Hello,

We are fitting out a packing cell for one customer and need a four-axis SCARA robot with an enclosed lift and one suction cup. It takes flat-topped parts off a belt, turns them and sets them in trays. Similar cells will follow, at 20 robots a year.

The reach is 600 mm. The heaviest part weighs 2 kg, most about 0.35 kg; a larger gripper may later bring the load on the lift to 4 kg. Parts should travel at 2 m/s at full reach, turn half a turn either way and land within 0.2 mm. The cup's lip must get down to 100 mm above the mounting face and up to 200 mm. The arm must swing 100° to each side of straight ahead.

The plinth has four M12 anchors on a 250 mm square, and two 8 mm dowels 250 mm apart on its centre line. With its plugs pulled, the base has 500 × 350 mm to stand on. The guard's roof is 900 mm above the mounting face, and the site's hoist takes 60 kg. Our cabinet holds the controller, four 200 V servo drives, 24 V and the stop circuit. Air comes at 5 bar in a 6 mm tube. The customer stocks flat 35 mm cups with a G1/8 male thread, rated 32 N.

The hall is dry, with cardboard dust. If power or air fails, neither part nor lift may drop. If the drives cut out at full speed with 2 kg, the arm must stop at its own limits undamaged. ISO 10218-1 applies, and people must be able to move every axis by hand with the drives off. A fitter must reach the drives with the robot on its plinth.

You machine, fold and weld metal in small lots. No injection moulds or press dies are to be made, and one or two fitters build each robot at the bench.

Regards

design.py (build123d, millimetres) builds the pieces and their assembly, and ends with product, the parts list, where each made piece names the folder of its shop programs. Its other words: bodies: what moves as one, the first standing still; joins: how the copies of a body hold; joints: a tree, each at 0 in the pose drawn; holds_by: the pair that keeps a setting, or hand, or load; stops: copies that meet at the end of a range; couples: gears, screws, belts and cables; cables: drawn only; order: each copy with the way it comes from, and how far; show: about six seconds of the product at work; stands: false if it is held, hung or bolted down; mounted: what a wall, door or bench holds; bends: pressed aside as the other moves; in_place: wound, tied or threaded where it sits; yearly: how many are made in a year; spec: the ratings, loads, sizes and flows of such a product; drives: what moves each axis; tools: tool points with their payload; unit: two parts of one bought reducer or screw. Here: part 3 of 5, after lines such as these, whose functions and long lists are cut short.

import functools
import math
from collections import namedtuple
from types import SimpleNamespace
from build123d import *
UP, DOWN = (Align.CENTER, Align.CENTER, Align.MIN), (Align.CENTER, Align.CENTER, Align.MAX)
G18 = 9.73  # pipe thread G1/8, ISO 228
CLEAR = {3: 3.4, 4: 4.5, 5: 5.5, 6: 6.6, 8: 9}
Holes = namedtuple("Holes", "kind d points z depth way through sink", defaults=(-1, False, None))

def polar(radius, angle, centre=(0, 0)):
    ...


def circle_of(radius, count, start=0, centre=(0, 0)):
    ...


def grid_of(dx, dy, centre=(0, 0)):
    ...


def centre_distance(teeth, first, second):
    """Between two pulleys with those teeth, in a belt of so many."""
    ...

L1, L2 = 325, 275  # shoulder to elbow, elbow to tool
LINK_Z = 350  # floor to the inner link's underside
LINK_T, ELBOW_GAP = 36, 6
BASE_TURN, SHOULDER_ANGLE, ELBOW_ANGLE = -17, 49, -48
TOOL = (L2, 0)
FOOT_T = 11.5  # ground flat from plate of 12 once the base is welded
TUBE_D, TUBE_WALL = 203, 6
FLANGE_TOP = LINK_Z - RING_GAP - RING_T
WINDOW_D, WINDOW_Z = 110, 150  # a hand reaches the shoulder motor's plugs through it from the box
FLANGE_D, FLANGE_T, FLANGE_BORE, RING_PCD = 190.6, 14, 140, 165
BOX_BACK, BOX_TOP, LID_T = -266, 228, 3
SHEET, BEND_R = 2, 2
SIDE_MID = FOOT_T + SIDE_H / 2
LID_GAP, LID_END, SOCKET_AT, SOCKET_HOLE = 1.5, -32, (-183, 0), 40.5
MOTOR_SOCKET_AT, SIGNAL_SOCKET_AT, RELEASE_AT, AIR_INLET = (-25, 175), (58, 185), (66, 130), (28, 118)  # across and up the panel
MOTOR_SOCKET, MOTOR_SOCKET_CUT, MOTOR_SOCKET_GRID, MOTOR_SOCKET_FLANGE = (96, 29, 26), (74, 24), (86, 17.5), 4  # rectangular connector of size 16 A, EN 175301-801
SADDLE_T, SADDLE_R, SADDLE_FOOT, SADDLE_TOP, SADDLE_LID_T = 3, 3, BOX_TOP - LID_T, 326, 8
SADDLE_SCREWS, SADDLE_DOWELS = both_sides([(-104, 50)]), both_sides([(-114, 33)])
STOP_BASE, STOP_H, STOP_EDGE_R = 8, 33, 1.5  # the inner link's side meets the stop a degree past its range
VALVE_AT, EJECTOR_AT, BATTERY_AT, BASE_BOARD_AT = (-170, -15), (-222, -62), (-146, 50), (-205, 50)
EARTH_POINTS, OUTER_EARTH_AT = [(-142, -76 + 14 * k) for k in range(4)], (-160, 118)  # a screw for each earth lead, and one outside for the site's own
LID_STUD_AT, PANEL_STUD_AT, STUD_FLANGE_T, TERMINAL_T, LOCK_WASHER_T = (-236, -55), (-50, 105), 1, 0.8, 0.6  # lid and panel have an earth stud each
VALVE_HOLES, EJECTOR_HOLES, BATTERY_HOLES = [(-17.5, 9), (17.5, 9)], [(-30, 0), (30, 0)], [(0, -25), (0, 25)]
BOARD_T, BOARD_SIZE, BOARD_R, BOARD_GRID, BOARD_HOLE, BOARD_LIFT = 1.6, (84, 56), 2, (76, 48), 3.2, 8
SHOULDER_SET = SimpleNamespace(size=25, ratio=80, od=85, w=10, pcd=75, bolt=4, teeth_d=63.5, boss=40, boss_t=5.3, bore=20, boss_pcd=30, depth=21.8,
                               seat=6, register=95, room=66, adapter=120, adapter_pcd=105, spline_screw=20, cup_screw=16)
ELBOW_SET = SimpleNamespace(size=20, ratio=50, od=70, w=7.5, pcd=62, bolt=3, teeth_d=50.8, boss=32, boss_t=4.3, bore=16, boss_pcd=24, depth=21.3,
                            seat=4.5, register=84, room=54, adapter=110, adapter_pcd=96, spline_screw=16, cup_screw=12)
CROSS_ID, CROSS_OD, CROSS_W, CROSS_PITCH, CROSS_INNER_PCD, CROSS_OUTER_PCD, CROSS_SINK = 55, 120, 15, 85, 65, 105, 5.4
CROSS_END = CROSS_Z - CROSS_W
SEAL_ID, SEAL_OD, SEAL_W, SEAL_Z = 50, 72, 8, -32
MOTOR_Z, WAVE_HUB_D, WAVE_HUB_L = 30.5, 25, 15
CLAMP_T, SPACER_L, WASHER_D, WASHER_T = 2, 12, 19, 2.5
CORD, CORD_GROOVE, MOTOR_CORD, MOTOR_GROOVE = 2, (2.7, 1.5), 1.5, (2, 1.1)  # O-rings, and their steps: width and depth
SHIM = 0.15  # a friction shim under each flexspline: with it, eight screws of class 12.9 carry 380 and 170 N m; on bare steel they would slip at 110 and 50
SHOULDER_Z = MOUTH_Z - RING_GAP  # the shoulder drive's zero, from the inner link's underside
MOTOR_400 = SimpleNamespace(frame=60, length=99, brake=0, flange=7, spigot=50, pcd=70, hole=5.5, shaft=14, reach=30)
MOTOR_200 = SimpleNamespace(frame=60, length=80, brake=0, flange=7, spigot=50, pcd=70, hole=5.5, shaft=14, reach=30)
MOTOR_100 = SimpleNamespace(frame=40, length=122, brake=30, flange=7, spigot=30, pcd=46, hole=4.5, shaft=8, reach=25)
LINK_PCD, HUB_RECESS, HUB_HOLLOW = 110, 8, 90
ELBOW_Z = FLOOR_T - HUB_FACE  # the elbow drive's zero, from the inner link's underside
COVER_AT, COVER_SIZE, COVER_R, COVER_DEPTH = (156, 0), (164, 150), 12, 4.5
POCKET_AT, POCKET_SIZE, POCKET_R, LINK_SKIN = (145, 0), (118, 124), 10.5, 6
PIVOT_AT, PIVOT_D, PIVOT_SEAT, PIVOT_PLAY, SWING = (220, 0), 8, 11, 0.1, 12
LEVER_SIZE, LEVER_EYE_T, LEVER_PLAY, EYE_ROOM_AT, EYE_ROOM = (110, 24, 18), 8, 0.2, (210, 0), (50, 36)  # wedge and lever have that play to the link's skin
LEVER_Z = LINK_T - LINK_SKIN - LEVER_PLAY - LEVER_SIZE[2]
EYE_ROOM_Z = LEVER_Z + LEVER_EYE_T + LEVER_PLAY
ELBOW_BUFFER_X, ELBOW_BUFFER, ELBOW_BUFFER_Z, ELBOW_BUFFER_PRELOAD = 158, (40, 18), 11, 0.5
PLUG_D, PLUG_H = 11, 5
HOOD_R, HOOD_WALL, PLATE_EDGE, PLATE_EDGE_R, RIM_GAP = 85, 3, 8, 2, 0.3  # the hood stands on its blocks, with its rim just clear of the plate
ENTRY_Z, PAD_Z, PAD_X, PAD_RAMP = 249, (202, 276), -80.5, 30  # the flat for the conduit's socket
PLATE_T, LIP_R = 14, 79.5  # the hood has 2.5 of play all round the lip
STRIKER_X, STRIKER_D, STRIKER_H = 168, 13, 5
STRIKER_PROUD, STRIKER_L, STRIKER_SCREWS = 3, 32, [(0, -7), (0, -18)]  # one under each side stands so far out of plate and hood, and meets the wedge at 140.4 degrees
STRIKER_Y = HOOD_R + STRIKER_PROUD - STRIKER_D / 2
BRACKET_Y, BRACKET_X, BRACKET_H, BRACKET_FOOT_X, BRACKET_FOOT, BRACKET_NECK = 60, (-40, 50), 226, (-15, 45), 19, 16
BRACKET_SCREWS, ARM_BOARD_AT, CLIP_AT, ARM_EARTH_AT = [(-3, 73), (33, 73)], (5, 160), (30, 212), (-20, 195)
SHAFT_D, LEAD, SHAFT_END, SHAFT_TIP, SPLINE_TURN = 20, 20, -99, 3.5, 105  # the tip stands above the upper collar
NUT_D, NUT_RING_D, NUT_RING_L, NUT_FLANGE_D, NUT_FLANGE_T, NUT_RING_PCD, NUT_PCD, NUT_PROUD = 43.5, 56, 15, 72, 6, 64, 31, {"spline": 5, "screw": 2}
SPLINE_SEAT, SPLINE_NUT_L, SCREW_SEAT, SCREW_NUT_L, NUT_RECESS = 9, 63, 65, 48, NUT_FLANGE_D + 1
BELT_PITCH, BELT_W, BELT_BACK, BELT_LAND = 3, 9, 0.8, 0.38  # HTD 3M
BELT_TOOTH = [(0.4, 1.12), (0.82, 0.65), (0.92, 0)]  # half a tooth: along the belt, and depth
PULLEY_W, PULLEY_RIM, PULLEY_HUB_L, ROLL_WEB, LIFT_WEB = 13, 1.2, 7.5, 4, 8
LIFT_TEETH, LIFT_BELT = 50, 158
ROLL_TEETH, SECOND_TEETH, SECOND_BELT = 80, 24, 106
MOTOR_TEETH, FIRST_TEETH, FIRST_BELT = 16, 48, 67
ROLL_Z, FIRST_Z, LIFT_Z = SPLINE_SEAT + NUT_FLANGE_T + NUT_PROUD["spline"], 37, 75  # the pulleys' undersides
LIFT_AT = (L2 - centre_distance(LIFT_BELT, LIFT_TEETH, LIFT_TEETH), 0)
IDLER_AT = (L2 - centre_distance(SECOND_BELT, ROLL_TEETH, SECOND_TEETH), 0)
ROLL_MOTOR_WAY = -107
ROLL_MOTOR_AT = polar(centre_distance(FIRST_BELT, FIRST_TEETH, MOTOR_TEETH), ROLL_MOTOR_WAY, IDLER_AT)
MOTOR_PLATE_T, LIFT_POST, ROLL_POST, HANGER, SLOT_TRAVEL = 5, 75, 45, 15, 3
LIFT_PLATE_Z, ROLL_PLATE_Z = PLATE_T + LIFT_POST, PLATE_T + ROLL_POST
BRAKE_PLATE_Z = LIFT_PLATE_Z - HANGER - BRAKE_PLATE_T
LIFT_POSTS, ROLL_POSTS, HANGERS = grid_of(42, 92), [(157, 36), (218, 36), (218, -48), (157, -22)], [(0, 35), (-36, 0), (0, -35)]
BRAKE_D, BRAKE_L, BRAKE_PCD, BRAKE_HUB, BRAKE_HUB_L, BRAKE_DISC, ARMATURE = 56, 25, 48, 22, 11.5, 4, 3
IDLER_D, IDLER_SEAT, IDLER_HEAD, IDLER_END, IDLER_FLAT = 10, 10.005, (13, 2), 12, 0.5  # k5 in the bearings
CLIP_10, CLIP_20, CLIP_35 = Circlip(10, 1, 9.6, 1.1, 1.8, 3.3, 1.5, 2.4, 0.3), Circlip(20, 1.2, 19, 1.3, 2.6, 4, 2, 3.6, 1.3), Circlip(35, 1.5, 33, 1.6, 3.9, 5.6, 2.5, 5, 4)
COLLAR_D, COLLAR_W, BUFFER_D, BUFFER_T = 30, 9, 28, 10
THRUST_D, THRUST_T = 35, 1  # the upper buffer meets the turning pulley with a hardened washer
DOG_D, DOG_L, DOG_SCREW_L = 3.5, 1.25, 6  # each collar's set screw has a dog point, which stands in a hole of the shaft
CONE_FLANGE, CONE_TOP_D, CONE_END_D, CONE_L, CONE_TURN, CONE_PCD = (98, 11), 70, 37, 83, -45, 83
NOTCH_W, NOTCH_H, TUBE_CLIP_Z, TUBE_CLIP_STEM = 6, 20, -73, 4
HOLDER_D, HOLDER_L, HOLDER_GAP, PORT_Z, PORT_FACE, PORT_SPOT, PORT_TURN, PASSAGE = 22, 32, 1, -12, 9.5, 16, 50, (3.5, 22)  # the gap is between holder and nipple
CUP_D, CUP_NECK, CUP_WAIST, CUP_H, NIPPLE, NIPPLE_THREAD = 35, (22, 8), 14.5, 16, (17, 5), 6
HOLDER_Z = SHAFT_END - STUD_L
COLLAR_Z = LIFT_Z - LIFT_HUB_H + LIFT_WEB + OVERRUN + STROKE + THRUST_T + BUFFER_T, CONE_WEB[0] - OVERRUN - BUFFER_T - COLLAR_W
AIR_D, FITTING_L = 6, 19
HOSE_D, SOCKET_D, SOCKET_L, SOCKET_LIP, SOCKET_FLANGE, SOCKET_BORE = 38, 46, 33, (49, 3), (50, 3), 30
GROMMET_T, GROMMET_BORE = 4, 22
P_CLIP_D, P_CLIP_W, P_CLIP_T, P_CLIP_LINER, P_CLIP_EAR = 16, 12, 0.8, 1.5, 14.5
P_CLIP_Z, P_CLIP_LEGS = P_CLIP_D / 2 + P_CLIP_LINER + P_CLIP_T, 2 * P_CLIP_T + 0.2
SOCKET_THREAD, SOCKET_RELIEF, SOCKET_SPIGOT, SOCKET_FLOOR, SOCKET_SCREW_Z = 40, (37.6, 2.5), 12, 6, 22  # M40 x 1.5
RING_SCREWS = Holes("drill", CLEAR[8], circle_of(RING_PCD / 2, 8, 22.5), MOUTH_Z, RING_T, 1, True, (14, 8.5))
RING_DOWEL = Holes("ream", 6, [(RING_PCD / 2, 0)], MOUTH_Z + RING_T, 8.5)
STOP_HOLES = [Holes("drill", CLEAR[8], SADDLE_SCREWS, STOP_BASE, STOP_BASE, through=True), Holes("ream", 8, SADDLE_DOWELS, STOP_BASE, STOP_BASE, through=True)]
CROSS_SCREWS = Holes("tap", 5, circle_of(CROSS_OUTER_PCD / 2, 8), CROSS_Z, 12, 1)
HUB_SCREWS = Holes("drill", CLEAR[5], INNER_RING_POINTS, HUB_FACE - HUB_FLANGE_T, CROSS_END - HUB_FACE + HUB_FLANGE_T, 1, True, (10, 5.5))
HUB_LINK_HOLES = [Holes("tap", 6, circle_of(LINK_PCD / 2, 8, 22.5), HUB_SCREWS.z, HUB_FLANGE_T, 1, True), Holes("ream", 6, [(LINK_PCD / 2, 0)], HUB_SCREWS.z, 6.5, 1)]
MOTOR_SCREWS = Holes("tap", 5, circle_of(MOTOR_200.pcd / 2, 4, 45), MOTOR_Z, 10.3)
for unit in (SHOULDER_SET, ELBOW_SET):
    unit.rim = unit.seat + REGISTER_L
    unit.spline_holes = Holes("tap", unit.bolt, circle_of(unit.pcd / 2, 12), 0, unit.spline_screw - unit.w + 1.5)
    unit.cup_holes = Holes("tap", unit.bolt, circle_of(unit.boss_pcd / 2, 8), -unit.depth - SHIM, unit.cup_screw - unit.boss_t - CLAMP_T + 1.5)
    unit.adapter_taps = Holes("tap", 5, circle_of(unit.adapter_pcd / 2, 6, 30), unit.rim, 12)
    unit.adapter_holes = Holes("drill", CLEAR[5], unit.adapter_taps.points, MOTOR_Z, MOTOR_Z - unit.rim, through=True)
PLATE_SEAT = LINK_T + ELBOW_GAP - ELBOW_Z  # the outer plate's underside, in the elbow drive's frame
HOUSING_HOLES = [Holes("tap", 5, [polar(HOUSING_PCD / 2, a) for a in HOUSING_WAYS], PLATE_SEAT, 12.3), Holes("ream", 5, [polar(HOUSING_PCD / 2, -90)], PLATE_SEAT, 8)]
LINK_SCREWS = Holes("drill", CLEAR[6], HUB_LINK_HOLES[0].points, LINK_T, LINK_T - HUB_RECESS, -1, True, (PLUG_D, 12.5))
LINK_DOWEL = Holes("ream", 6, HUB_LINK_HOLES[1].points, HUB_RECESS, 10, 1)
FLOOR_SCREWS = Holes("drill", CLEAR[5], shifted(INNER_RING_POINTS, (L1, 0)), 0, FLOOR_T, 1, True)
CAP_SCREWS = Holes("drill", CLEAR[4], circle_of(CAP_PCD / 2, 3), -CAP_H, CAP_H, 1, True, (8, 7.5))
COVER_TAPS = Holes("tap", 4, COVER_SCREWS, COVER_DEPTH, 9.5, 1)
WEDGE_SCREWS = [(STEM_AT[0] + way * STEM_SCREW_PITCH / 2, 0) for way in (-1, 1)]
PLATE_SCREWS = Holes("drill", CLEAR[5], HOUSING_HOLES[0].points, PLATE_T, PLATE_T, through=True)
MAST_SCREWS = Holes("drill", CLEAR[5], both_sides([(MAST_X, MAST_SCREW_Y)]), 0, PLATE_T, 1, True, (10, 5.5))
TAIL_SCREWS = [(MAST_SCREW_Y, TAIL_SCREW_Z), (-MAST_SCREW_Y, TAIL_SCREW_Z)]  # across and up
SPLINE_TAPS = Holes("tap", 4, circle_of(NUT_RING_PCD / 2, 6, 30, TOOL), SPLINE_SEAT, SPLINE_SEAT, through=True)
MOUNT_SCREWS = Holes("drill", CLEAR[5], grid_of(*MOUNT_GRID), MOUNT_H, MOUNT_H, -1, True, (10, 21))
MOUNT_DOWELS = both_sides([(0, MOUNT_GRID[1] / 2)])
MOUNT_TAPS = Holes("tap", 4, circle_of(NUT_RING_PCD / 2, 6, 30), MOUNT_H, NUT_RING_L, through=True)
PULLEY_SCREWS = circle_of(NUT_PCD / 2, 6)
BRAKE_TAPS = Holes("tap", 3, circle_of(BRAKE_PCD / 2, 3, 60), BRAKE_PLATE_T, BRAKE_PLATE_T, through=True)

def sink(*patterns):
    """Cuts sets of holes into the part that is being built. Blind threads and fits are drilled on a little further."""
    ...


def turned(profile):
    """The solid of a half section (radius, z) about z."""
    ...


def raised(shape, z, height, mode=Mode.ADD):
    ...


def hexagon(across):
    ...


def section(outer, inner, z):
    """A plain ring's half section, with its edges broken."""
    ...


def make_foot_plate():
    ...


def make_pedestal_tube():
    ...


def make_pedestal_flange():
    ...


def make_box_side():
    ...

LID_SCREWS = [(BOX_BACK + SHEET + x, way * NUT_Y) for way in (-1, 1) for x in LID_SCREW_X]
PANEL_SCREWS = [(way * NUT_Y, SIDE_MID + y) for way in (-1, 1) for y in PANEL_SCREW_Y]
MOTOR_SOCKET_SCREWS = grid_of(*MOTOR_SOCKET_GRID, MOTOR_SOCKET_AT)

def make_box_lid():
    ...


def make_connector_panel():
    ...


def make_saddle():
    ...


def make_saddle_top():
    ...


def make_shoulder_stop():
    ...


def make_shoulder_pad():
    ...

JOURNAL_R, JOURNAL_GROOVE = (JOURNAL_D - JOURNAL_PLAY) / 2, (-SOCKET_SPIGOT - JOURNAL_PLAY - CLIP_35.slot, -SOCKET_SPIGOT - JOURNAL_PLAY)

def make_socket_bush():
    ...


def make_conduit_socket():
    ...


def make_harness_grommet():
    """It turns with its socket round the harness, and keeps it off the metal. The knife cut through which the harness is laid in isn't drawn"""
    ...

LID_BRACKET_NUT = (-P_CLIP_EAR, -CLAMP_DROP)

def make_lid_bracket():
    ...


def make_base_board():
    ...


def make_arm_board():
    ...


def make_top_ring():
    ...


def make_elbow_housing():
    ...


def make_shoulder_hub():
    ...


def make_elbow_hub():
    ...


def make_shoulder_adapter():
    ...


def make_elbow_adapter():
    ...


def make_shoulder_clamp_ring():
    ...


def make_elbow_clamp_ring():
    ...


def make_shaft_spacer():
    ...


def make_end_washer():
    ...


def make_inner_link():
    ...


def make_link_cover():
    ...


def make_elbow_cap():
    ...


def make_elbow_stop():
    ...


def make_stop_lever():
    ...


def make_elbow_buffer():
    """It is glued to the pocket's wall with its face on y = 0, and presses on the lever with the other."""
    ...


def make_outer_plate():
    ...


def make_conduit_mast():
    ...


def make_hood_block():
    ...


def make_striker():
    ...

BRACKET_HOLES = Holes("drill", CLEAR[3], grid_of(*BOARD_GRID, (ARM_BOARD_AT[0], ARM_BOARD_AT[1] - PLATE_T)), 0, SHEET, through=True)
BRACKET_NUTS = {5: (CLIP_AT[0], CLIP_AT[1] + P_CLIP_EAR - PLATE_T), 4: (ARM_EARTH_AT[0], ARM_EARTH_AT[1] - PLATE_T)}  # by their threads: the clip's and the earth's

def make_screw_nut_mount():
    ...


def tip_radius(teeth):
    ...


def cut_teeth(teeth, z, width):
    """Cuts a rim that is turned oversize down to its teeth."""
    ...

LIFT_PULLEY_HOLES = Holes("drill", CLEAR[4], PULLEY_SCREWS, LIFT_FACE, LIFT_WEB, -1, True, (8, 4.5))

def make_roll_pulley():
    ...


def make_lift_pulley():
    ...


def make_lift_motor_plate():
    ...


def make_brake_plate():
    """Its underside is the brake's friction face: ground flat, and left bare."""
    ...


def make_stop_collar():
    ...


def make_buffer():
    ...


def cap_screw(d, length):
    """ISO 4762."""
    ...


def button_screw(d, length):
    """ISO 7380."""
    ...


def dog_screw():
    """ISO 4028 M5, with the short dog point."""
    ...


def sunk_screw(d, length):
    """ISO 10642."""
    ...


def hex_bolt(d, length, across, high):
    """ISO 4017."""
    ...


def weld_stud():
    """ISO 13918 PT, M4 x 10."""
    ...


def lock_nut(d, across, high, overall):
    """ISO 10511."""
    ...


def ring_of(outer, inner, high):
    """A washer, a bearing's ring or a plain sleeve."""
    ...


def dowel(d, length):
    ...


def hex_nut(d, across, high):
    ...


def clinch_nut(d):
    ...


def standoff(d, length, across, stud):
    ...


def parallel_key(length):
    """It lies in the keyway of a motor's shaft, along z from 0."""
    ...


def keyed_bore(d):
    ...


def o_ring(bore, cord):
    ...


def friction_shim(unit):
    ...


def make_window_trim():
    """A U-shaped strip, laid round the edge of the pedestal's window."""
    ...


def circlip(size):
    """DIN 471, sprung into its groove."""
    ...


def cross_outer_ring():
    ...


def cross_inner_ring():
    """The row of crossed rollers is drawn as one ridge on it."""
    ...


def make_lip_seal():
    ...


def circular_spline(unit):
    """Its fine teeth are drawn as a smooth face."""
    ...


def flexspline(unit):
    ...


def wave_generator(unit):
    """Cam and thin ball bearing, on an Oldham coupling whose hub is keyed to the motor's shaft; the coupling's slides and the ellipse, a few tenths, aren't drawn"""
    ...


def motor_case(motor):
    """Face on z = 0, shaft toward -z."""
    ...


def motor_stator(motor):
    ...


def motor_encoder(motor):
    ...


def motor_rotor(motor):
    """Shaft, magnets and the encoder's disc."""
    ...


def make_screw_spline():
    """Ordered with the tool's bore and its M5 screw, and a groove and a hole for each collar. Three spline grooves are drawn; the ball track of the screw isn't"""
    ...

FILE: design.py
@functools.cache
def make_nut_support():
    """The flanged outer ring of a nut's angular-contact bearing; the flange seats on z = 0."""
    bore = NUT_D / 2 + 0.03
    with BuildPart() as ring:
        add(turned([(bore, -NUT_RING_L), (NUT_RING_D / 2, -NUT_RING_L, -0.5), (NUT_RING_D / 2, 0), (NUT_FLANGE_D / 2, 0, -0.3), (NUT_FLANGE_D / 2, NUT_FLANGE_T, -0.3), (bore, NUT_FLANGE_T),
                    (bore, 2), (bore + 2.5, 2), (bore + 2.5, -11), (bore, -11)]))
        sink(Holes("drill", CLEAR[4], MOUNT_TAPS.points, NUT_FLANGE_T, NUT_FLANGE_T))
    return ring.part


def rotary_nut(kind, length):
    """The turning nut in its support's frame; its two rows of balls are drawn as one ridge."""
    top, r, bore = NUT_FLANGE_T + NUT_PROUD[kind], NUT_D / 2, SHAFT_D / 2 + 0.03
    mouth = [(12.5, top), (12.5, top - 2.5), (bore, top - 2.5)] if kind == "screw" else [(bore, top)]
    with BuildPart() as nut:
        add(turned([(bore, top - length), (r, top - length, -1), (r, -10.97), (r + 2.4, -10.97), (r + 2.4, 1.97), (r, 1.97), (r, top, -0.5), *mouth]))
        if kind == "spline":  # its ball rows run in the shaft's grooves
            with Locations((0, 0, top - length + 3)), PolarLocations(SHAFT_D / 2 + 0.5, 3, start_angle=SPLINE_TURN):
                Cylinder(1.57, length - 18, align=UP)
        sink(Holes("tap", 4, PULLEY_SCREWS, top, 9))
    return nut.part


def stock_pulley(teeth, bore, hub, hub_length, rim=PULLEY_RIM):
    """HTD 3M, with flanges so thick, or none. The teeth lie from z = 0, the hub above them; a keyway or two M4 set screws hold it."""
    with BuildPart() as pulley:
        Cylinder(tip_radius(teeth) + 2, PULLEY_W, align=UP)
        cut_teeth(teeth, rim, PULLEY_W - 2 * rim)
        with Locations((0, 0, PULLEY_W)):
            Cylinder(hub / 2, hub_length, align=UP)
        if bore == MOTOR_200.shaft:
            keyed_bore(bore)
        else:
            Hole(bore / 2)
            with Locations(*[Rot(0, 0, turn) * Location((0, 0, PULLEY_W + hub_length / 2), (0, 90, 0)) for turn in (0, 90)]):
                Cylinder(4 / 2, hub, align=UP, mode=Mode.SUBTRACT)
    return pulley.part


def belt_run(teeth, first, second, turn):
    """A belt from a pulley at the origin, with a groove at the angle turn, to one on +x: where its first tooth lies along it, and the angle of a groove of the second."""
    r1, r2, c = first * BELT_PITCH / math.tau, second * BELT_PITCH / math.tau, centre_distance(teeth, first, second)
    a = math.asin((r1 - r2) / c)
    start = (math.pi / 2 - a - math.radians(turn)) * r1 % BELT_PITCH
    return start, math.degrees(math.pi / 2 - a - (start - c * math.cos(a)) % BELT_PITCH / r2)


def timing_belt(teeth, first, second, turn):
    r1, r2, c = first * BELT_PITCH / math.tau, second * BELT_PITCH / math.tau, centre_distance(teeth, first, second)
    a = math.asin((r1 - r2) / c)
    run, wrap = c * math.cos(a), r2 * (math.pi - 2 * a)

    def point(s, out):
        """So far along the pitch line, clockwise from the top of the first pulley, and so far outside it."""
        s %= teeth * BELT_PITCH
        if s < run:
            return polar(s, -math.degrees(a), polar(r1 + out, 90 - math.degrees(a)))
        if s < run + wrap:
            return polar(r2 + out, 90 - math.degrees(a + (s - run) / r2), (c, 0))
        if s < 2 * run + wrap:
            return polar(run + wrap - s, math.degrees(a), polar(r2 + out, math.degrees(a) - 90, (c, 0)))
        return polar(r1 + out, math.degrees(a - (s - 2 * run - wrap) / r1) - 90)

    start, tooth = belt_run(teeth, first, second, turn)[0], [(-u, depth) for u, depth in BELT_TOOTH[::-1]] + BELT_TOOTH
    back = [point(s, BELT_BACK) for s in (0, run, run + wrap / 2, run + wrap, 2 * run + wrap)]
    with BuildPart() as belt:
        with BuildSketch():
            with BuildLine():
                Line(back[0], back[1])
                ThreePointArc(*back[1:4])
                Line(back[3], back[4])
                ThreePointArc(back[4], (-r1 - BELT_BACK, 0), back[0])
            make_face()
            Polygon(*[point(start + k * BELT_PITCH + u, -BELT_LAND - depth) for k in range(teeth) for u, depth in tooth][::-1], align=None, mode=Mode.SUBTRACT)
        extrude(amount=BELT_W / 2, both=True)
    return belt.part


def make_brake_body():
    """Its sleeves stand on z = 0; the coil hangs below, with its leads toward -y."""
    coil = BRAKE_DISC + ARMATURE + 0.15
    with BuildPart() as body:
        add(turned(section(BRAKE_D, BRAKE_HUB + 1, (-BRAKE_L, -coil))))
        with Locations(*BRAKE_TAPS.points):
            Cylinder(2.75, coil + 1, align=DOWN)
            Hole(1.6)
        with Locations(Location((0, -BRAKE_D / 2, -16), (90, 0, 0))):
            Cylinder(3.5, 6)
    return body.part


def make_brake_armature():
    with BuildPart() as plate:
        add(Pos(0, 0, -BRAKE_DISC - ARMATURE) * ring_of(BRAKE_D - 1, BRAKE_HUB + 1, ARMATURE))
        with Locations(*BRAKE_TAPS.points):
            Hole(2.8)
    return plate.part


def make_brake_disc():
    top, disc = LIFT_Z - BRAKE_PLATE_Z, BRAKE_PCD / 2 - 3.75
    with BuildPart() as rotor:
        add(turned([(0, top), (BRAKE_HUB / 2, top), (BRAKE_HUB / 2, -0.03), (disc, -0.03), (disc, 0.03 - BRAKE_DISC), (BRAKE_HUB / 2, 0.03 - BRAKE_DISC), (BRAKE_HUB / 2, top - BRAKE_HUB_L), (0, top - BRAKE_HUB_L)]))
        keyed_bore(MOTOR_200.shaft)
    return rotor.part


@functools.cache
def push_in_fitting(thread, reach, across, high):
    with BuildPart() as body:
        raised(hexagon(across), 0, high)
        Hole(4.5)
        add(turned([(1.25, -reach), (thread / 2, -reach, -0.5), (thread / 2, 0), (5.9, 0), (5.9, FITTING_L - 2.5, -0.6), (4, FITTING_L - 2.5), (4, 10.5), (AIR_D / 2 + 0.1, 10.5), (AIR_D / 2 + 0.1, 2), (1.25, 2)]))
    return body.part


@functools.cache
def fitting_collar():
    return turned([(AIR_D / 2 + 0.1, 12), (4, 12), (4, FITTING_L - 2.4), (5.5, FITTING_L - 2.4), (5.5, FITTING_L, -0.4), (AIR_D / 2 + 0.1, FITTING_L)])


TEE_BRANCH_Z = 14
TEE_PORTS = [Pos(0, 0, TEE_BRANCH_Z + 3), Location((0, 0, TEE_BRANCH_Z), (-90, 0, 0)) * Pos(0, 0, 3)]  # its run and its branch, each as a straight fitting stands


def make_air_tee():
    """Its body swivels on the hexagon, so that the branch is set once the thread is tight."""
    with BuildPart() as tee:
        raised(hexagon(13), 0, 4.5)
        add(turned([(0, -6), (G18 / 2, -6, -0.5), (G18 / 2, 0), (5.9, 0), (5.9, TEE_BRANCH_Z + 6), (0, TEE_BRANCH_Z + 6)]))
        with Locations(*TEE_PORTS):
            add(turned([(0, -3), (5.5, -3), (5.5, FITTING_L - 2.5, -0.6), (0, FITTING_L - 2.5)]))
        with Locations(*TEE_PORTS):
            add(turned([(0, -3), (2, -3), (2, 2), (AIR_D / 2 + 0.1, 2), (AIR_D / 2 + 0.1, 10.5), (4, 10.5), (4, FITTING_L), (0, FITTING_L)]), mode=Mode.SUBTRACT)
        Cylinder(2.5, 2 * TEE_BRANCH_Z + 6, mode=Mode.SUBTRACT)
    return tee.part


def make_air_inlet():
    """A bulkhead union; its hexagon seats on z = 0, and the thread, M14 x 1, points to -z."""
    with BuildPart() as union:
        raised(hexagon(17), 0, 5)
        add(turned([(0, -16), (7, -16, -0.8), (7, 0), (6, 0), (6, 14, -0.8), (0, 14)]))
        Hole(AIR_D / 2 + 0.1)
    return union.part


def make_cup_nipple():
    with BuildPart() as nipple:
        raised(hexagon(NIPPLE[0]), -NIPPLE[1], NIPPLE[1])
        foot = -NIPPLE[1] - CUP_NECK[1]
        add(turned([(0, NIPPLE_THREAD), (G18 / 2, NIPPLE_THREAD, -0.5), (G18 / 2, -1), (5, -1), (5, foot + 4), (6, foot + 4), (5, foot), (0, foot)]))
        Hole(1.75)
    return nipple.part

def make_suction_cup():
    top, neck = -NIPPLE[1], CUP_NECK[0] / 2
    waist, lip = top - CUP_NECK[1], top - CUP_H
    return turned([(5, top), (neck, top, 1.2), (neck, waist + 1, 1.2), (CUP_WAIST / 2, waist + 0.5, 0.5), (CUP_D / 2, lip + 1), (CUP_D / 2, lip), (CUP_D / 2 - 1.2, lip), (6.5, waist - 2.5), (5, waist - 2.5), (5, waist), (6, waist + 4), (5, waist + 4)])


def make_motor_socket():
    """Its flange lies on the panel, on z = 0, and the plug comes from +z; a lever locks it. Sixteen pins, and an earth blade that stands ahead of them."""
    (length, width, high), (cut_x, cut_y) = MOTOR_SOCKET, MOTOR_SOCKET_CUT
    with BuildPart() as socket:
        with BuildSketch():
            RectangleRounded(length, width, 3)
            with Locations(*grid_of(*MOTOR_SOCKET_GRID)):
                Circle(CLEAR[3] / 2, mode=Mode.SUBTRACT)
        extrude(amount=MOTOR_SOCKET_FLANGE)
        for size, z, rise, mode in (((cut_x + 4, width), 0, high, Mode.ADD), ((cut_x - 4, cut_y - 6), -14, 14, Mode.ADD), ((cut_x - 1, cut_y), 3, high, Mode.SUBTRACT)):
            with BuildSketch(Plane.XY.offset(z)):
                RectangleRounded(*size, 2)
            extrude(amount=rise, mode=mode)
        with Locations((0, 0, 3)):
            with GridLocations(6.5, 7, 8, 2):
                Cylinder(1.25, 14, align=UP)
            with Locations((-31, 0)):
                Box(1.5, 8, 18, align=UP)
        with BuildSketch(Plane.XY.offset(high - 12)):  # the lever
            with Locations((0, 6)):
                RectangleRounded(cut_x + 6, width + 2, 3)
            with Locations((0, 3)):
                Rectangle(cut_x + 3, width + 4, mode=Mode.SUBTRACT)
        extrude(amount=9)
    return socket.part


def make_signal_socket():
    """M23: its hexagon lies on the panel, on z = 0, and the plug comes from +z; the shell carries the screens."""
    with BuildPart() as socket:
        raised(hexagon(25), 0, 4)
        add(turned([(0, -12), (10, -12, -0.8), (10, 0), (11.5, 0), (11.5, 22, -0.5), (0, 22)]))
        with Locations((0, 0, 8)):
            Cylinder(9, 14, align=UP, mode=Mode.SUBTRACT)
            with Locations((0, 0), *circle_of(3.3, 6), *circle_of(6.5, 12)):
                Cylinder(0.5, 7, align=UP)
            with Locations((0, 9)):  # the plug's key
                Box(2.2, 1.6, 14, align=UP)
    return socket.part


def make_release_switch():
    """Its head lies on the panel, on z = 0."""
    with BuildPart() as body:
        add(turned([(0, -26), (7, -26), (7, -15), (8, -15), (8, 0), (9, 0), (9, 2, -0.8), (6.1, 2), (6.1, -3.1), (0, -3.1)]))
        with Locations((-4, 0, -26), (0, 0, -26), (4, 0, -26)):
            Box(0.5, 2.8, 7, align=DOWN)
    return body.part


def make_release_button():
    return turned([(0, -0.5), (6, -0.5), (6, 2.3, 0.25), (0, 2.3)])


VALVE_PORTS = [Location((-8, -13.5, 9), (90, 0, 0)), Location((0, 13.5, 9), (-90, 0, 0)), Location((8, -13.5, 9), (90, 0, 0))]  # supply, outlet, exhaust


def make_valve_body():
    with BuildPart() as body:
        Box(44, 27, 18, align=UP)
        fillet(body.edges().filter_by(Axis.X), 1)
        with Locations(*VALVE_HOLES):
            Hole(1.65)
        with Locations(*VALVE_PORTS):
            Cylinder(G18 / 2, 8, align=DOWN, mode=Mode.SUBTRACT)
    return body.part


def make_valve_coil():
    with BuildPart() as coil:
        with Locations((28, 0, 9)):
            Box(12, 26, 17)
        with Locations((47, 0, 9)):
            Box(26, 26, 17.6)
        with Locations((47, 0, 17)):  # the plug, and its gland
            Box(20, 16, 20, align=UP)
            Cylinder(5, 28, align=UP)
    return coil.part


def make_silencer():
    with BuildPart() as silencer:
        raised(hexagon(12), 0, 4)
        add(turned([(0, -6), (G18 / 2, -6, -0.5), (G18 / 2, 4), (4, 16), (0, 16)]))
    return silencer.part


EJECTOR_PORTS, EJECTOR_H = [(16, 0), (0, 0), (8, -14)], 36  # air for the nozzle, vacuum out, air for the blow-off


def make_ejector():
    with BuildPart() as ejector:
        Box(70, 20, 4, align=UP)
        Box(48, 20, EJECTOR_H - 6, align=UP)
        with Locations((-16, 0, EJECTOR_H - 6)):  # the vacuum switch
            Box(14, 18, 12, align=UP)
        with Locations((-4, -10, 18)):  # the blow-off valve
            Box(36, 10, 16, align=(Align.CENTER, Align.MAX, Align.CENTER))
        with Locations(*[(x, y, EJECTOR_H) for x, y in EJECTOR_PORTS]):
            Cylinder(5.5, 11, align=DOWN)
            Cylinder(AIR_D / 2 + 0.1, 17, align=DOWN, mode=Mode.SUBTRACT)
        with Locations(Location((0, 10, 15), (-90, 0, 0))):  # the exhaust's silencer
            Cylinder(6, 12, align=UP)
        with Locations(*EJECTOR_HOLES):
            Hole(CLEAR[4] / 2)
    return ejector.part


def make_battery():
    with BuildPart() as pack:
        Box(20, 60, 3, align=UP)
        Box(20, 38, 20, align=UP)
        with Locations(*BATTERY_HOLES):
            Hole(CLEAR[4] / 2)
    return pack.part


@functools.cache
def ring_terminal(hole):
    with BuildPart() as terminal:
        with BuildSketch():
            Circle(4.5)
            Rectangle(8, 3.4, align=(Align.MIN, Align.CENTER))
            Circle(hole / 2, mode=Mode.SUBTRACT)
        extrude(amount=TERMINAL_T)
        with Locations(Location((7, 0, 2.5), (0, 90, 0))):
            Cylinder(2.5, 10, align=UP)
    return terminal.part


@functools.cache
def p_clip_band():
    """Its lower leg lies on z = 0, with the screw at +x; the bundle runs along y."""
    r, knee, upper, end = P_CLIP_Z - P_CLIP_T / 2, 1.5 + P_CLIP_T / 2, P_CLIP_LEGS - P_CLIP_T / 2, P_CLIP_EAR + P_CLIP_W / 2
    fall = math.degrees(math.asin((P_CLIP_Z - upper - knee) / (r + knee)))
    heel = polar(r + knee, fall)[0]
    with BuildPart() as band:
        with BuildLine(Plane.XZ) as path:
            Line((end, P_CLIP_T / 2), (0, P_CLIP_T / 2))
            CenterArc((0, P_CLIP_Z), r, -90, -270 - fall)
            CenterArc((heel, upper + knee), knee, 180 - fall, 90 + fall)
            Line((heel, upper), (end, upper))
        with BuildSketch(Plane(origin=(end, 0, P_CLIP_T / 2), x_dir=(0, 1, 0), z_dir=(-1, 0, 0))):
            Rectangle(P_CLIP_W, P_CLIP_T)
        sweep(path=path.line)
        with Locations((P_CLIP_EAR, 0)):
            Hole(5.3 / 2)
        fillet(band.edges().filter_by(Axis.Z).group_by(Axis.X)[-1], 0.4 * P_CLIP_W)
    return band.part


@functools.cache
def p_clip_liner():
    """A rubber channel round the band's edges; the screw presses its lips flat on the face below."""
    with BuildPart() as liner:
        with BuildSketch(Plane.YZ) as channel:
            with Locations((0, (P_CLIP_T + P_CLIP_LINER - 0.8) / 2)):
                Rectangle(P_CLIP_W + 2.4, P_CLIP_T + P_CLIP_LINER + 0.8)
            with Locations((0, P_CLIP_T / 2)):
                Rectangle(P_CLIP_W + 0.1, P_CLIP_T + 0.1, mode=Mode.SUBTRACT)
            with Locations((0, -0.5)):
                Rectangle(P_CLIP_W - 4, 1.2, mode=Mode.SUBTRACT)
        extrude(amount=7)
        revolve(channel.sketch, axis=Axis((0, 0, P_CLIP_Z), (0, 1, 0)), revolution_arc=294)
        split(bisect_by=Plane.XY)
    return liner.part


def make_screw_plug():
    """Hollow, and a little larger than its counterbore."""
    r = PLUG_D / 2 + 0.15
    return turned([(0, PLUG_H - 1), (r - 1, PLUG_H - 1), (r - 1, 0), (r, 0, -0.5), (r, PLUG_H), (0, PLUG_H)])


TUBE_CLIP_R, TUBE_CLIP_OD, TUBE_CLIP_STUD = 27, 11, 5  # the first is from the tool's axis to the tube


def make_tube_clip():
    """It grips the tube, which lies along y; the M4 stud points to -x."""
    with BuildPart() as clip:
        Cylinder(TUBE_CLIP_OD / 2, 7, rotation=(90, 0, 0))
        with Locations(Rotation(0, -90, 0)):
            Cylinder(TUBE_CLIP_STEM / 2, TUBE_CLIP_OD / 2 + TUBE_CLIP_STUD, align=UP)
        Cylinder(AIR_D / 2, 8, rotation=(90, 0, 0), mode=Mode.SUBTRACT)
    return clip.part


# ---------------------------------------------------------------- where things stand
FLIP = Rot(180, 0, 0)
BASE = Rot(0, 0, BASE_TURN)
INNER = BASE * Pos(0, 0, LINK_Z) * Rot(0, 0, SHOULDER_ANGLE)
OUTER = INNER * Pos(L1, 0, LINK_T + ELBOW_GAP) * Rot(0, 0, ELBOW_ANGLE)
NOSE = OUTER * Pos(*TOOL)
SHOULDER_IN, SHOULDER_OUT = BASE * Pos(0, 0, LINK_Z + SHOULDER_Z) * FLIP, INNER * Pos(0, 0, SHOULDER_Z) * FLIP
ELBOW_IN, ELBOW_OUT = OUTER * Pos(0, 0, -PLATE_SEAT), INNER * Pos(L1, 0, ELBOW_Z)
SHOULDER_MOTOR, ELBOW_MOTOR = SHOULDER_IN * Pos(0, 0, MOTOR_Z) * Rot(0, 0, 180), ELBOW_IN * Pos(0, 0, MOTOR_Z)
SIDES = [BASE * Location((BOX_BACK + SHEET, way * TUBE_D / 2, SIDE_MID), (way * 90, 0, 0)) for way in (-1, 1)]
PANEL = BASE * Pos(BOX_BACK, 0, 0) * Plane.YZ.location
LID = BASE * Pos(0, 0, BOX_TOP - LID_T)
FLOOR = BASE * Pos(0, 0, FOOT_T)
VALVE, EJECTOR, BATTERY = FLOOR * Pos(*VALVE_AT) * Rot(0, 0, -90), FLOOR * Pos(*EJECTOR_AT), FLOOR * Pos(*BATTERY_AT)
BASE_BOARD, EARTHS = FLOOR * Pos(*BASE_BOARD_AT, BOARD_LIFT), [FLOOR * Pos(*point) for point in EARTH_POINTS]
EARTH_SEATS = [*(place * Pos(0, 0, TERMINAL_T) for place in EARTHS), FLOOR * Pos(*OUTER_EARTH_AT)]
EARTH_STUDS = [LID * Pos(*LID_STUD_AT) * FLIP, PANEL * Pos(*PANEL_STUD_AT, SHEET) * Rot(0, 0, -90)]
STUD_TERMINALS = [place * Pos(0, 0, STUD_FLANGE_T) for place in EARTH_STUDS]
SOCKETS = [BASE * Pos(*SOCKET_AT, BOX_TOP) * Rot(0, 0, -55), OUTER * Location((PAD_X, 0, ENTRY_Z), (0, -90, 0)) * Rot(0, 0, -115)]
CONDUIT_SCREWS = [place * Location((SOCKET_D / 2, 0, SOCKET_SCREW_Z), (0, 90, 0)) for place in SOCKETS]
GROMMETS = [BASE * Pos(*SOCKET_AT, BOX_TOP + SOCKET_FLOOR), OUTER * Location((PAD_X - SOCKET_FLOOR - GROMMET_T, 0, ENTRY_Z), (0, 90, 0))]
TAIL_SEATS = [OUTER * Location((PAD_X, y, z), (0, -90, 0)) for y, z in TAIL_SCREWS]
BRACKET = OUTER * Location((0, BRACKET_Y, PLATE_T), (90, 0, 0))
ARM_BOARD, ARM_EARTH = BRACKET * Pos(ARM_BOARD_AT[0], ARM_BOARD_AT[1] - PLATE_T, BOARD_LIFT), BRACKET * Pos(*BRACKET_NUTS[4])
LID_BRACKET = LID * Pos(*SOCKET_AT) * Location((0, P_CLIP_Z, 0), (90, 0, 0))
CLIP_SEATS = [LID_BRACKET * Pos(*LID_BRACKET_NUT) * Rot(0, 0, 180), BRACKET * Pos(*BRACKET_NUTS[5]) * Rot(0, 0, 90)]
SUPPLY_PORTS = [VALVE * VALVE_PORTS[0] * port for port in TEE_PORTS]
LEVER, STRIKERS = INNER * Pos(0, 0, LEVER_Z), [OUTER * Location((STRIKER_X, way * STRIKER_Y, 0), (0, 0, 90 - way * 90)) for way in (-1, 1)]
MOUNT, CONE = NOSE * Pos(0, 0, PLATE_T), NOSE * Rot(0, 0, CONE_TURN)
LIFT = OUTER * Pos(*LIFT_AT)
LIFT_MOTOR, BRAKE = LIFT * Pos(0, 0, LIFT_PLATE_Z + MOTOR_PLATE_T), LIFT * Pos(0, 0, BRAKE_PLATE_Z)
ROLL_PLATE_AT, ROLL_MOTOR = OUTER * Pos(0, 0, ROLL_PLATE_Z), OUTER * Pos(*ROLL_MOTOR_AT, ROLL_PLATE_Z + MOTOR_PLATE_T) * Rot(0, 0, 180)
CARTRIDGE = ROLL_PLATE_AT * Pos(*IDLER_AT)
# Each shaft is turned so that its pulley's grooves meet the belt's teeth
LIFT_ROTOR = LIFT * Rot(0, 0, 180 + belt_run(LIFT_BELT, LIFT_TEETH, LIFT_TEETH, 180)[1])
IDLER_TURN = 180 + belt_run(SECOND_BELT, ROLL_TEETH, SECOND_TEETH, 180)[1]
IDLER = OUTER * Pos(*IDLER_AT) * Rot(0, 0, IDLER_TURN)
ROLL_ROTOR = OUTER * Pos(*ROLL_MOTOR_AT) * Rot(0, 0, ROLL_MOTOR_WAY + belt_run(FIRST_BELT, FIRST_TEETH, MOTOR_TEETH, IDLER_TURN - ROLL_MOTOR_WAY)[1])
IDLER_PULLEYS = [IDLER * Pos(0, 0, FIRST_Z), IDLER * Pos(0, 0, ROLL_Z + PULLEY_W) * FLIP]
LIFT_END = LIFT_ROTOR * Pos(0, 0, LIFT_Z - BRAKE_HUB_L)
COLLARS = [CONE * Pos(0, 0, z) for z in COLLAR_Z]
HOLDER = NOSE * Pos(0, 0, HOLDER_Z) * Rot(0, 0, PORT_TURN)
PORT = HOLDER * Location((PORT_FACE, 0, PORT_Z), (0, 90, 0))
TUBE_CLIP = CONE * Rot(0, 0, 180) * Pos(TUBE_CLIP_R, 0, TUBE_CLIP_Z)
CONDUIT_RISER = [(-176, 54, 295), (-183, 56, 345), (-193, 59, 407), (-205, 63, 457), (-226, 70, 504), (-258, 80, 557), (-286, 89, 606), (-303, 96, 651), (-303, 100, 694), (-284, 102, 726)]
CONDUIT_TOP, CONDUIT_FALL = (-243, 105, 738), [(-186, 114, 725), (-125, 132, 696), (-50, 168, 666), (25, 203, 647), (100, 215, 642)]
CONDUIT_STUB, CONDUIT_FLEX = 95, 50
TIE = Plane(CONDUIT_TOP, x_dir=(0, 0, 1), z_dir=(1, 0.06, 0)).location


def seats(frame, holes, grip=0):
    """Where the screws of a set of holes bear: in their counterbores, or on what they grip above them."""
    z = holes.z + holes.way * ((holes.sink[1] if holes.sink else 0) - grip)
    return [frame * Location((x, y, z), (180 * (holes.way > 0), 0, 0)) for x, y in holes.points]


def spots(frame, points, z, flipped=False):
    return [frame * Location((x, y, z), (180 * flipped, 0, 0)) for x, y in points]


def hub_screws(pulley, bore):
    """The first bears on the shaft's flat, the second on its round."""
    return [pulley * Rot(0, 0, turn) * Location((bore / 2 - flat + 4, 0, PULLEY_W + PULLEY_HUB_L / 2), (0, 90, 0)) for turn, flat in ((0, IDLER_FLAT), (90, 0))]


HUB_SCREW_PLACES = [*hub_screws(ROLL_ROTOR * Pos(0, 0, FIRST_Z), MOTOR_100.shaft), *hub_screws(IDLER_PULLEYS[0], IDLER_D), *hub_screws(IDLER_PULLEYS[1], IDLER_D)]
SHAFT_ENDS = [motor * Pos(0, 0, -MOTOR_Z) for motor in (SHOULDER_MOTOR, ELBOW_MOTOR)]
POST_TOPS = spots(LIFT_MOTOR, LIFT_POSTS, 0) + spots(ROLL_PLATE_AT, ROLL_POSTS, MOTOR_PLATE_T)
MOTOR_INLET, SIGNAL_INLET, RELEASE = spots(PANEL, [MOTOR_SOCKET_AT, SIGNAL_SOCKET_AT, RELEASE_AT], 0, True)
STOP = BASE * Pos(0, 0, SADDLE_TOP + SADDLE_LID_T)

if __name__ == "__main__":
    box_side, socket, spacer, washer, block, collar, buffer = make_box_side(), make_conduit_socket(), make_shaft_spacer(), make_end_washer(), make_hood_block(), make_stop_collar(), make_buffer()
    grommet, ring_plug, bush, elbow_buffer, striker = make_harness_grommet(), make_screw_plug(), make_socket_bush(), make_elbow_buffer(), make_striker()
    case_200, stator_200, encoder_200, rotor_200 = motor_case(MOTOR_200), motor_stator(MOTOR_200), motor_encoder(MOTOR_200), motor_rotor(MOTOR_200)
    assembly = Compound(children=[
        BASE * make_foot_plate(),  # Foot plate-1
        BASE * make_pedestal_tube(),  # Pedestal tube-1
        BASE * Pos(0, 0, FLANGE_TOP - FLANGE_T) * make_pedestal_flange(),  # Pedestal flange-1
        BASE * Pos(0, 0, WINDOW_Z) * make_window_trim(),  # Window trim-1
        *[place * box_side for place in SIDES],  # Box side
        BASE * Pos(0, 0, SADDLE_FOOT) * make_saddle(),  # Saddle-1
        BASE * Pos(0, 0, SADDLE_TOP) * make_saddle_top(),  # Saddle top-1
        STOP * make_shoulder_stop(),  # Shoulder stop-1
        STOP * Pos(0, 0, STOP_BASE) * make_shoulder_pad(),  # Shoulder pad-1
        *[place * dowel(8, 16) for place in spots(STOP, SADDLE_DOWELS, -SADDLE_LID_T)],  # Stop dowel
        *[place * hex_bolt(8, 16, 13, 5.3) for place in seats(STOP, STOP_HOLES[0])],  # Stop screw
        *[place * clinch_nut(4) for place in spots(LID, LID_SCREWS, -SHEET, True) + spots(PANEL, PANEL_SCREWS, 2 * SHEET) + spots(BRACKET, [BRACKET_NUTS[4]], -SHEET, True)],  # Clinch nut
        LID * make_box_lid(),  # Box lid-1
        LID_BRACKET * make_lid_bracket(),  # Lid bracket-1
        PANEL * make_connector_panel(),  # Connector panel-1
        *[place * sunk_screw(4, 8) for place in spots(LID, LID_SCREWS, LID_T)],  # Lid screw
        *[place * button_screw(4, 8) for place in spots(PANEL, PANEL_SCREWS, 0, True)],  # Panel screw
        *[place * weld_stud() for place in EARTH_STUDS],  # Earth stud
        *[place * ring_terminal(4.3) for place in STUD_TERMINALS],  # Cover earth terminal
        *[place * Pos(0, 0, TERMINAL_T) * ring_of(9, 4.3, 0.8) for place in STUD_TERMINALS],  # Earth washer
        *[place * Pos(0, 0, TERMINAL_T + 0.8) * lock_nut(4, 7, 3.2, 5) for place in STUD_TERMINALS],  # Earth nut
        MOTOR_INLET * make_motor_socket(),  # Motor socket-1
        *[place * cap_screw(3, 12) for place in spots(PANEL, MOTOR_SOCKET_SCREWS, -MOTOR_SOCKET_FLANGE, True)],  # Motor socket screw
        *[place * lock_nut(3, 5.5, 2.4, 4) for place in spots(PANEL, MOTOR_SOCKET_SCREWS, SHEET)],  # Motor socket nut
        SIGNAL_INLET * make_signal_socket(),  # Signal socket-1
        PANEL * Pos(*SIGNAL_SOCKET_AT, SHEET) * hex_nut(20, 24, 3),  # Socket nut-1
        RELEASE * make_release_switch(),  # Brake release switch-1
        RELEASE * make_release_button(),  # Brake release button-1
        PANEL * Pos(*RELEASE_AT, SHEET) * hex_nut(16, 18, 3),  # Brake release nut-1
        PANEL * Pos(*AIR_INLET) * FLIP * make_air_inlet(),  # Air inlet-1
        PANEL * Pos(*AIR_INLET, SHEET) * hex_nut(14, 17, 4),  # Air inlet nut-1
        VALVE * make_valve_body(),  # Valve body-1
        VALVE * make_valve_coil(),  # Valve coil-1
        VALVE * VALVE_PORTS[0] * make_air_tee(),  # Air tee-1
        *[port * fitting_collar() for port in SUPPLY_PORTS],  # Air tee collar
        VALVE * VALVE_PORTS[1] * push_in_fitting(G18, 6, 13, 4.5),  # Valve fitting-1
        VALVE * VALVE_PORTS[1] * fitting_collar(),  # Valve fitting collar-1
        VALVE * VALVE_PORTS[2] * make_silencer(),  # Silencer-1
        *[place * cap_screw(3, 25) for place in spots(VALVE, VALVE_HOLES, 18)],  # Valve screw
        EJECTOR * make_ejector(),  # Vacuum ejector-1
        BATTERY * make_battery(),  # Encoder battery-1
        *[place * cap_screw(4, 10) for place in spots(EJECTOR, EJECTOR_HOLES, 4) + spots(BATTERY, BATTERY_HOLES, 3)],  # Floor screw
        BASE_BOARD * make_base_board(),  # Base board-1
        ARM_BOARD * make_arm_board(),  # Arm board-1
        *[place * standoff(3, BOARD_LIFT, 5.5, 6) for board in (BASE_BOARD, ARM_BOARD) for place in spots(board, grid_of(*BOARD_GRID), -BOARD_LIFT)],  # Board standoff
        *[place * button_screw(3, 6) for board in (BASE_BOARD, ARM_BOARD) for place in spots(board, grid_of(*BOARD_GRID), BOARD_T)],  # Board screw
        *[place * lock_nut(3, 5.5, 2.4, 4) for place in spots(BRACKET, BRACKET_HOLES.points, -SHEET, True)],  # Standoff nut
        *[place * ring_terminal(5.3) for place in EARTHS],  # Base earth terminal
        *[place * ring_of(10, 5.3, LOCK_WASHER_T) for place in EARTH_SEATS],  # Earth lock washer
        *[place * Pos(0, 0, LOCK_WASHER_T) * cap_screw(5, 10) for place in EARTH_SEATS],  # Earth screw
        *[place * socket for place in SOCKETS],  # Conduit socket
        *[place * bush for place in SOCKETS],  # Socket bush
        *[place * Pos(0, 0, JOURNAL_GROOVE[1] - CLIP_35.t) * circlip(CLIP_35) for place in SOCKETS],  # Socket circlip
        *[place * Pos(0, 0, -wall - 5) * hex_nut(SOCKET_THREAD, 46, 5) for place, wall in zip(SOCKETS, (LID_T, HOOD_WALL + SHEET))],  # Conduit lock nut
        *[place * ring_of(12, 4.3, 1) for place in CONDUIT_SCREWS],  # Conduit washer
        *[place * Pos(0, 0, 1) * button_screw(4, 6) for place in CONDUIT_SCREWS],  # Conduit screw
        *[place * grommet for place in GROMMETS],  # Harness grommet
        SHOULDER_IN * make_top_ring(),  # Top ring-1
        *[place * cap_screw(8, 20) for place in seats(SHOULDER_IN, RING_SCREWS)],  # Ring screw
        BASE * Pos(*RING_DOWEL.points[0], FLANGE_TOP - 8) * dowel(6, 16),  # Shoulder dowel-1
        INNER * Pos(*LINK_DOWEL.points[0], HUB_RECESS - HUB_LINK_HOLES[1].depth) * dowel(6, 16),  # Shoulder dowel-2
        ELBOW_IN * make_elbow_housing(),  # Elbow housing-1
        *[place * Pos(0, 0, SEAL_Z) * make_lip_seal() for place in (SHOULDER_IN, ELBOW_IN)],  # Lip seal
        *[place * Pos(0, 0, CROSS_END) * cross_outer_ring() for place in (SHOULDER_IN, ELBOW_IN)],  # Crossed roller bearing outer ring
        *[place * Pos(0, 0, CROSS_END) * cross_inner_ring() for place in (SHOULDER_OUT, ELBOW_OUT)],  # Crossed roller bearing inner ring
        *[place * cap_screw(5, 20) for drive in (SHOULDER_IN, ELBOW_IN) for place in seats(drive, CROSS_SCREWS, CROSS_W - CROSS_SINK)],  # Bearing screw
        SHOULDER_OUT * make_shoulder_hub(),  # Shoulder hub-1
        ELBOW_OUT * make_elbow_hub(),  # Elbow hub-1
        *[place * cap_screw(5, 20) for place in seats(SHOULDER_OUT, HUB_SCREWS) + seats(INNER, FLOOR_SCREWS)],  # Hub screw
        SHOULDER_IN * circular_spline(SHOULDER_SET),  # Shoulder circular spline-1
        SHOULDER_OUT * Pos(0, 0, SHOULDER_SET.cup_holes.z) * friction_shim(SHOULDER_SET),  # Shoulder friction shim-1
        SHOULDER_OUT * flexspline(SHOULDER_SET),  # Shoulder flexspline-1
        SHAFT_ENDS[0] * wave_generator(SHOULDER_SET),  # Shoulder wave generator-1
        SHOULDER_OUT * Pos(0, 0, SHOULDER_SET.boss_t - SHOULDER_SET.depth) * make_shoulder_clamp_ring(),  # Shoulder clamp ring-1
        *[place * cap_screw(4, SHOULDER_SET.cup_screw) for place in seats(SHOULDER_OUT, SHOULDER_SET.cup_holes, SHIM + SHOULDER_SET.boss_t + CLAMP_T)],  # Shoulder flexspline screw
        *[place * cap_screw(4, SHOULDER_SET.spline_screw) for place in seats(SHOULDER_IN, SHOULDER_SET.spline_holes, SHOULDER_SET.w)],  # Shoulder spline screw
        SHOULDER_IN * Pos(0, 0, SHOULDER_SET.seat + CORD_GROOVE[1] / 2) * o_ring(SHOULDER_SET.od, CORD),  # Shoulder O-ring-1
        SHOULDER_IN * make_shoulder_adapter(),  # Shoulder adapter-1
        ELBOW_IN * circular_spline(ELBOW_SET),  # Elbow circular spline-1
        ELBOW_OUT * Pos(0, 0, ELBOW_SET.cup_holes.z) * friction_shim(ELBOW_SET),  # Elbow friction shim-1
        ELBOW_OUT * flexspline(ELBOW_SET),  # Elbow flexspline-1
        SHAFT_ENDS[1] * wave_generator(ELBOW_SET),  # Elbow wave generator-1
        ELBOW_OUT * Pos(0, 0, ELBOW_SET.boss_t - ELBOW_SET.depth) * make_elbow_clamp_ring(),  # Elbow clamp ring-1
        *[place * cap_screw(3, ELBOW_SET.cup_screw) for place in seats(ELBOW_OUT, ELBOW_SET.cup_holes, SHIM + ELBOW_SET.boss_t + CLAMP_T)],  # Elbow flexspline screw
        *[place * cap_screw(3, ELBOW_SET.spline_screw) for place in seats(ELBOW_IN, ELBOW_SET.spline_holes, ELBOW_SET.w)],  # Elbow spline screw
        ELBOW_IN * Pos(0, 0, ELBOW_SET.seat + CORD_GROOVE[1] / 2) * o_ring(ELBOW_SET.od, CORD),  # Elbow O-ring-1
        ELBOW_IN * make_elbow_adapter(),  # Elbow adapter-1
        *[place * cap_screw(5, 30) for place in seats(SHOULDER_IN, SHOULDER_SET.adapter_holes) + seats(ELBOW_IN, ELBOW_SET.adapter_holes)],  # Adapter screw
        *[place * Pos(0, 0, -MOTOR_GROOVE[1] / 2) * o_ring(MOTOR_200.spigot, MOTOR_CORD) for place in (SHOULDER_MOTOR, ELBOW_MOTOR)],  # Motor O-ring
        SHOULDER_MOTOR * motor_case(MOTOR_400),  # Motor 400 W case-1
        SHOULDER_MOTOR * motor_stator(MOTOR_400),  # Motor 400 W stator-1
        SHOULDER_MOTOR * motor_encoder(MOTOR_400),  # Motor 400 W encoder-1
        SHOULDER_MOTOR * motor_rotor(MOTOR_400),  # Motor 400 W rotor-1
        *[place * case_200 for place in (ELBOW_MOTOR, LIFT_MOTOR)],  # Motor 200 W case
        *[place * stator_200 for place in (ELBOW_MOTOR, LIFT_MOTOR)],  # Motor 200 W stator
        *[place * encoder_200 for place in (ELBOW_MOTOR, LIFT_MOTOR)],  # Motor 200 W encoder
        *[place * rotor_200 for place in (ELBOW_MOTOR, LIFT_ROTOR * Pos(0, 0, LIFT_PLATE_Z + MOTOR_PLATE_T))],  # Motor 200 W rotor
        *[place * cap_screw(5, 16) for drive in (SHOULDER_IN, ELBOW_IN) for place in seats(drive, MOTOR_SCREWS, MOTOR_200.flange)],  # Motor screw
        *[place * Pos(0, 0, WAVE_HUB_L) * spacer for place in SHAFT_ENDS],  # Shaft spacer
        *[place * Pos(0, 0, 2) * parallel_key(20) for place in (*SHAFT_ENDS, LIFT_END)],  # Key
        *[place * Pos(0, 0, -WASHER_T) * washer for place in (*SHAFT_ENDS, LIFT_END)],  # End washer
        *[place * Pos(0, 0, -WASHER_T) * FLIP * cap_screw(5, 12) for place in (*SHAFT_ENDS, LIFT_END)],  # End screw
        INNER * make_inner_link(),  # Inner link-1

        *[place * cap_screw(6, 25) for place in seats(INNER, LINK_SCREWS)],  # Link screw
        *[place * ring_plug for place in spots(INNER, LINK_SCREWS.points, LINK_T - PLUG_H)],  # Screw plug
        INNER * Pos(0, 0, LINK_T + LEVER_PLAY) * make_elbow_stop(),  # Elbow stop-1
        LEVER * make_stop_lever(),  # Stop lever-1
        *[place * cap_screw(6, 25) for place in spots(LEVER, WEDGE_SCREWS, 0, True)],  # Wedge screw
        INNER * Pos(*PIVOT_AT, EYE_ROOM_Z + PIVOT_SEAT - 20) * dowel(PIVOT_D, 20),  # Lever pivot-1
        *[INNER * Location((ELBOW_BUFFER_X, way * POCKET_SIZE[1] / 2, ELBOW_BUFFER_Z), (0, 0, 90 + way * 90)) * elbow_buffer for way in (-1, 1)],  # Elbow buffer
        INNER * Pos(0, 0, COVER_DEPTH - SHEET) * make_link_cover(),  # Link cover-1
        *[place * button_screw(4, 10) for place in seats(INNER, COVER_TAPS, SHEET)],  # Cover screw
        INNER * Pos(L1, 0, 0) * make_elbow_cap(),  # Elbow cap-1
        *[place * cap_screw(4, 20) for place in seats(INNER * Pos(L1, 0, 0), CAP_SCREWS)],  # Cap screw
        OUTER * make_outer_plate(),  # Outer plate-1
        *[place * cap_screw(5, 25) for place in seats(OUTER, PLATE_SCREWS)],  # Plate screw
        OUTER * make_conduit_mast(),  # Conduit mast-1
        *[place * cap_screw(5, 20) for place in seats(OUTER, MAST_SCREWS)],  # Mast screw
        *[place * dowel(5, 16) for place in spots(OUTER, HOUSING_HOLES[1].points, -8) + spots(MOUNT, MOUNT_DOWELS, -8)],  # Arm dowel
        *[place * striker for place in STRIKERS],  # Striker
        *[place * sunk_screw(4, 12) for side in STRIKERS for place in spots(side, STRIKER_SCREWS, -STRIKER_H, True)],  # Striker screw
        NOSE * make_screw_spline(),  # Screw spline shaft-1
        NOSE * Pos(0, 0, SPLINE_SEAT) * make_nut_support(),  # Spline nut support-1
        NOSE * Pos(0, 0, SPLINE_SEAT) * rotary_nut("spline", SPLINE_NUT_L),  # Spline nut-1
        NOSE * Pos(0, 0, SCREW_SEAT) * make_nut_support(),  # Screw nut support-1
        NOSE * Pos(0, 0, SCREW_SEAT) * rotary_nut("screw", SCREW_NUT_L),  # Screw nut-1
        *[place * cap_screw(4, 12) for place in seats(OUTER, SPLINE_TAPS, NUT_FLANGE_T) + seats(MOUNT, MOUNT_TAPS, NUT_FLANGE_T)],  # Support screw
        MOUNT * make_screw_nut_mount(),  # Screw nut mount-1
        *[place * cap_screw(5, 40) for place in seats(MOUNT, MOUNT_SCREWS)],  # Mount screw
        NOSE * Pos(0, 0, ROLL_Z) * make_roll_pulley(),  # Roll pulley-1
        NOSE * Pos(0, 0, LIFT_Z) * make_lift_pulley(),  # Lift pulley-1
        *[place * sunk_screw(4, 12) for place in spots(NOSE, PULLEY_SCREWS, ROLL_Z + ROLL_WEB)],  # Roll pulley screw
        *[place * cap_screw(4, 10) for place in seats(NOSE * Pos(0, 0, LIFT_Z), LIFT_PULLEY_HOLES)],  # Pulley screw
        *[place * collar for place in COLLARS],  # Stop collar
        *[place * Pos(0, 0, z) * buffer for place, z in zip(COLLARS, (-BUFFER_T, COLLAR_W))],  # Buffer
        COLLARS[0] * Pos(0, 0, -BUFFER_T - THRUST_T) * ring_of(THRUST_D, SHAFT_D + 0.1, THRUST_T),  # Thrust washer-1
        *[place * Pos(0, 0, z) * Rot(0, 0, 90) * circlip(CLIP_20) for place, z in zip(COLLARS, (COLLAR_W, -CLIP_20.t))],  # Collar circlip
        *[place * Location((SHAFT_D / 2 - DOG_L + DOG_SCREW_L, 0, COLLAR_W / 2), (0, 90, 0)) * dog_screw() for place in COLLARS],  # Collar screw
        *[place * standoff(6, LIFT_POST, 13, 10) for place in spots(LIFT, LIFT_POSTS, PLATE_T)],  # Lift post
        *[place * standoff(6, ROLL_POST, 13, 10) for place in spots(OUTER, ROLL_POSTS, PLATE_T)],  # Roll post
        *[place * ring_of(12, 6.4, 1.6) for place in POST_TOPS],  # Post washer
        *[place * Pos(0, 0, 1.6) * cap_screw(6, 16) for place in POST_TOPS],  # Post screw
        LIFT * Pos(0, 0, LIFT_PLATE_Z) * make_lift_motor_plate(),  # Lift motor plate-1
        *[place * cap_screw(5, 12) for place in spots(LIFT_MOTOR, MOTOR_SCREWS.points, MOTOR_200.flange)],  # Lift motor screw
        LIFT_ROTOR * Pos(0, 0, LIFT_Z) * stock_pulley(LIFT_TEETH, MOTOR_200.shaft, 28, 2.5),  # Lift motor pulley-1
        NOSE * Pos(0, 0, LIFT_Z + PULLEY_W / 2) * Rot(0, 0, 180) * timing_belt(LIFT_BELT, LIFT_TEETH, LIFT_TEETH, 180),  # Lift belt-1
        *[place * standoff(4, HANGER, 7, MOTOR_PLATE_T) for place in spots(LIFT, HANGERS, LIFT_PLATE_Z, True)],  # Brake standoff
        BRAKE * make_brake_plate(),  # Brake plate-1
        *[place * cap_screw(4, 12) for place in spots(BRAKE, HANGERS, 0, True)],  # Brake plate screw
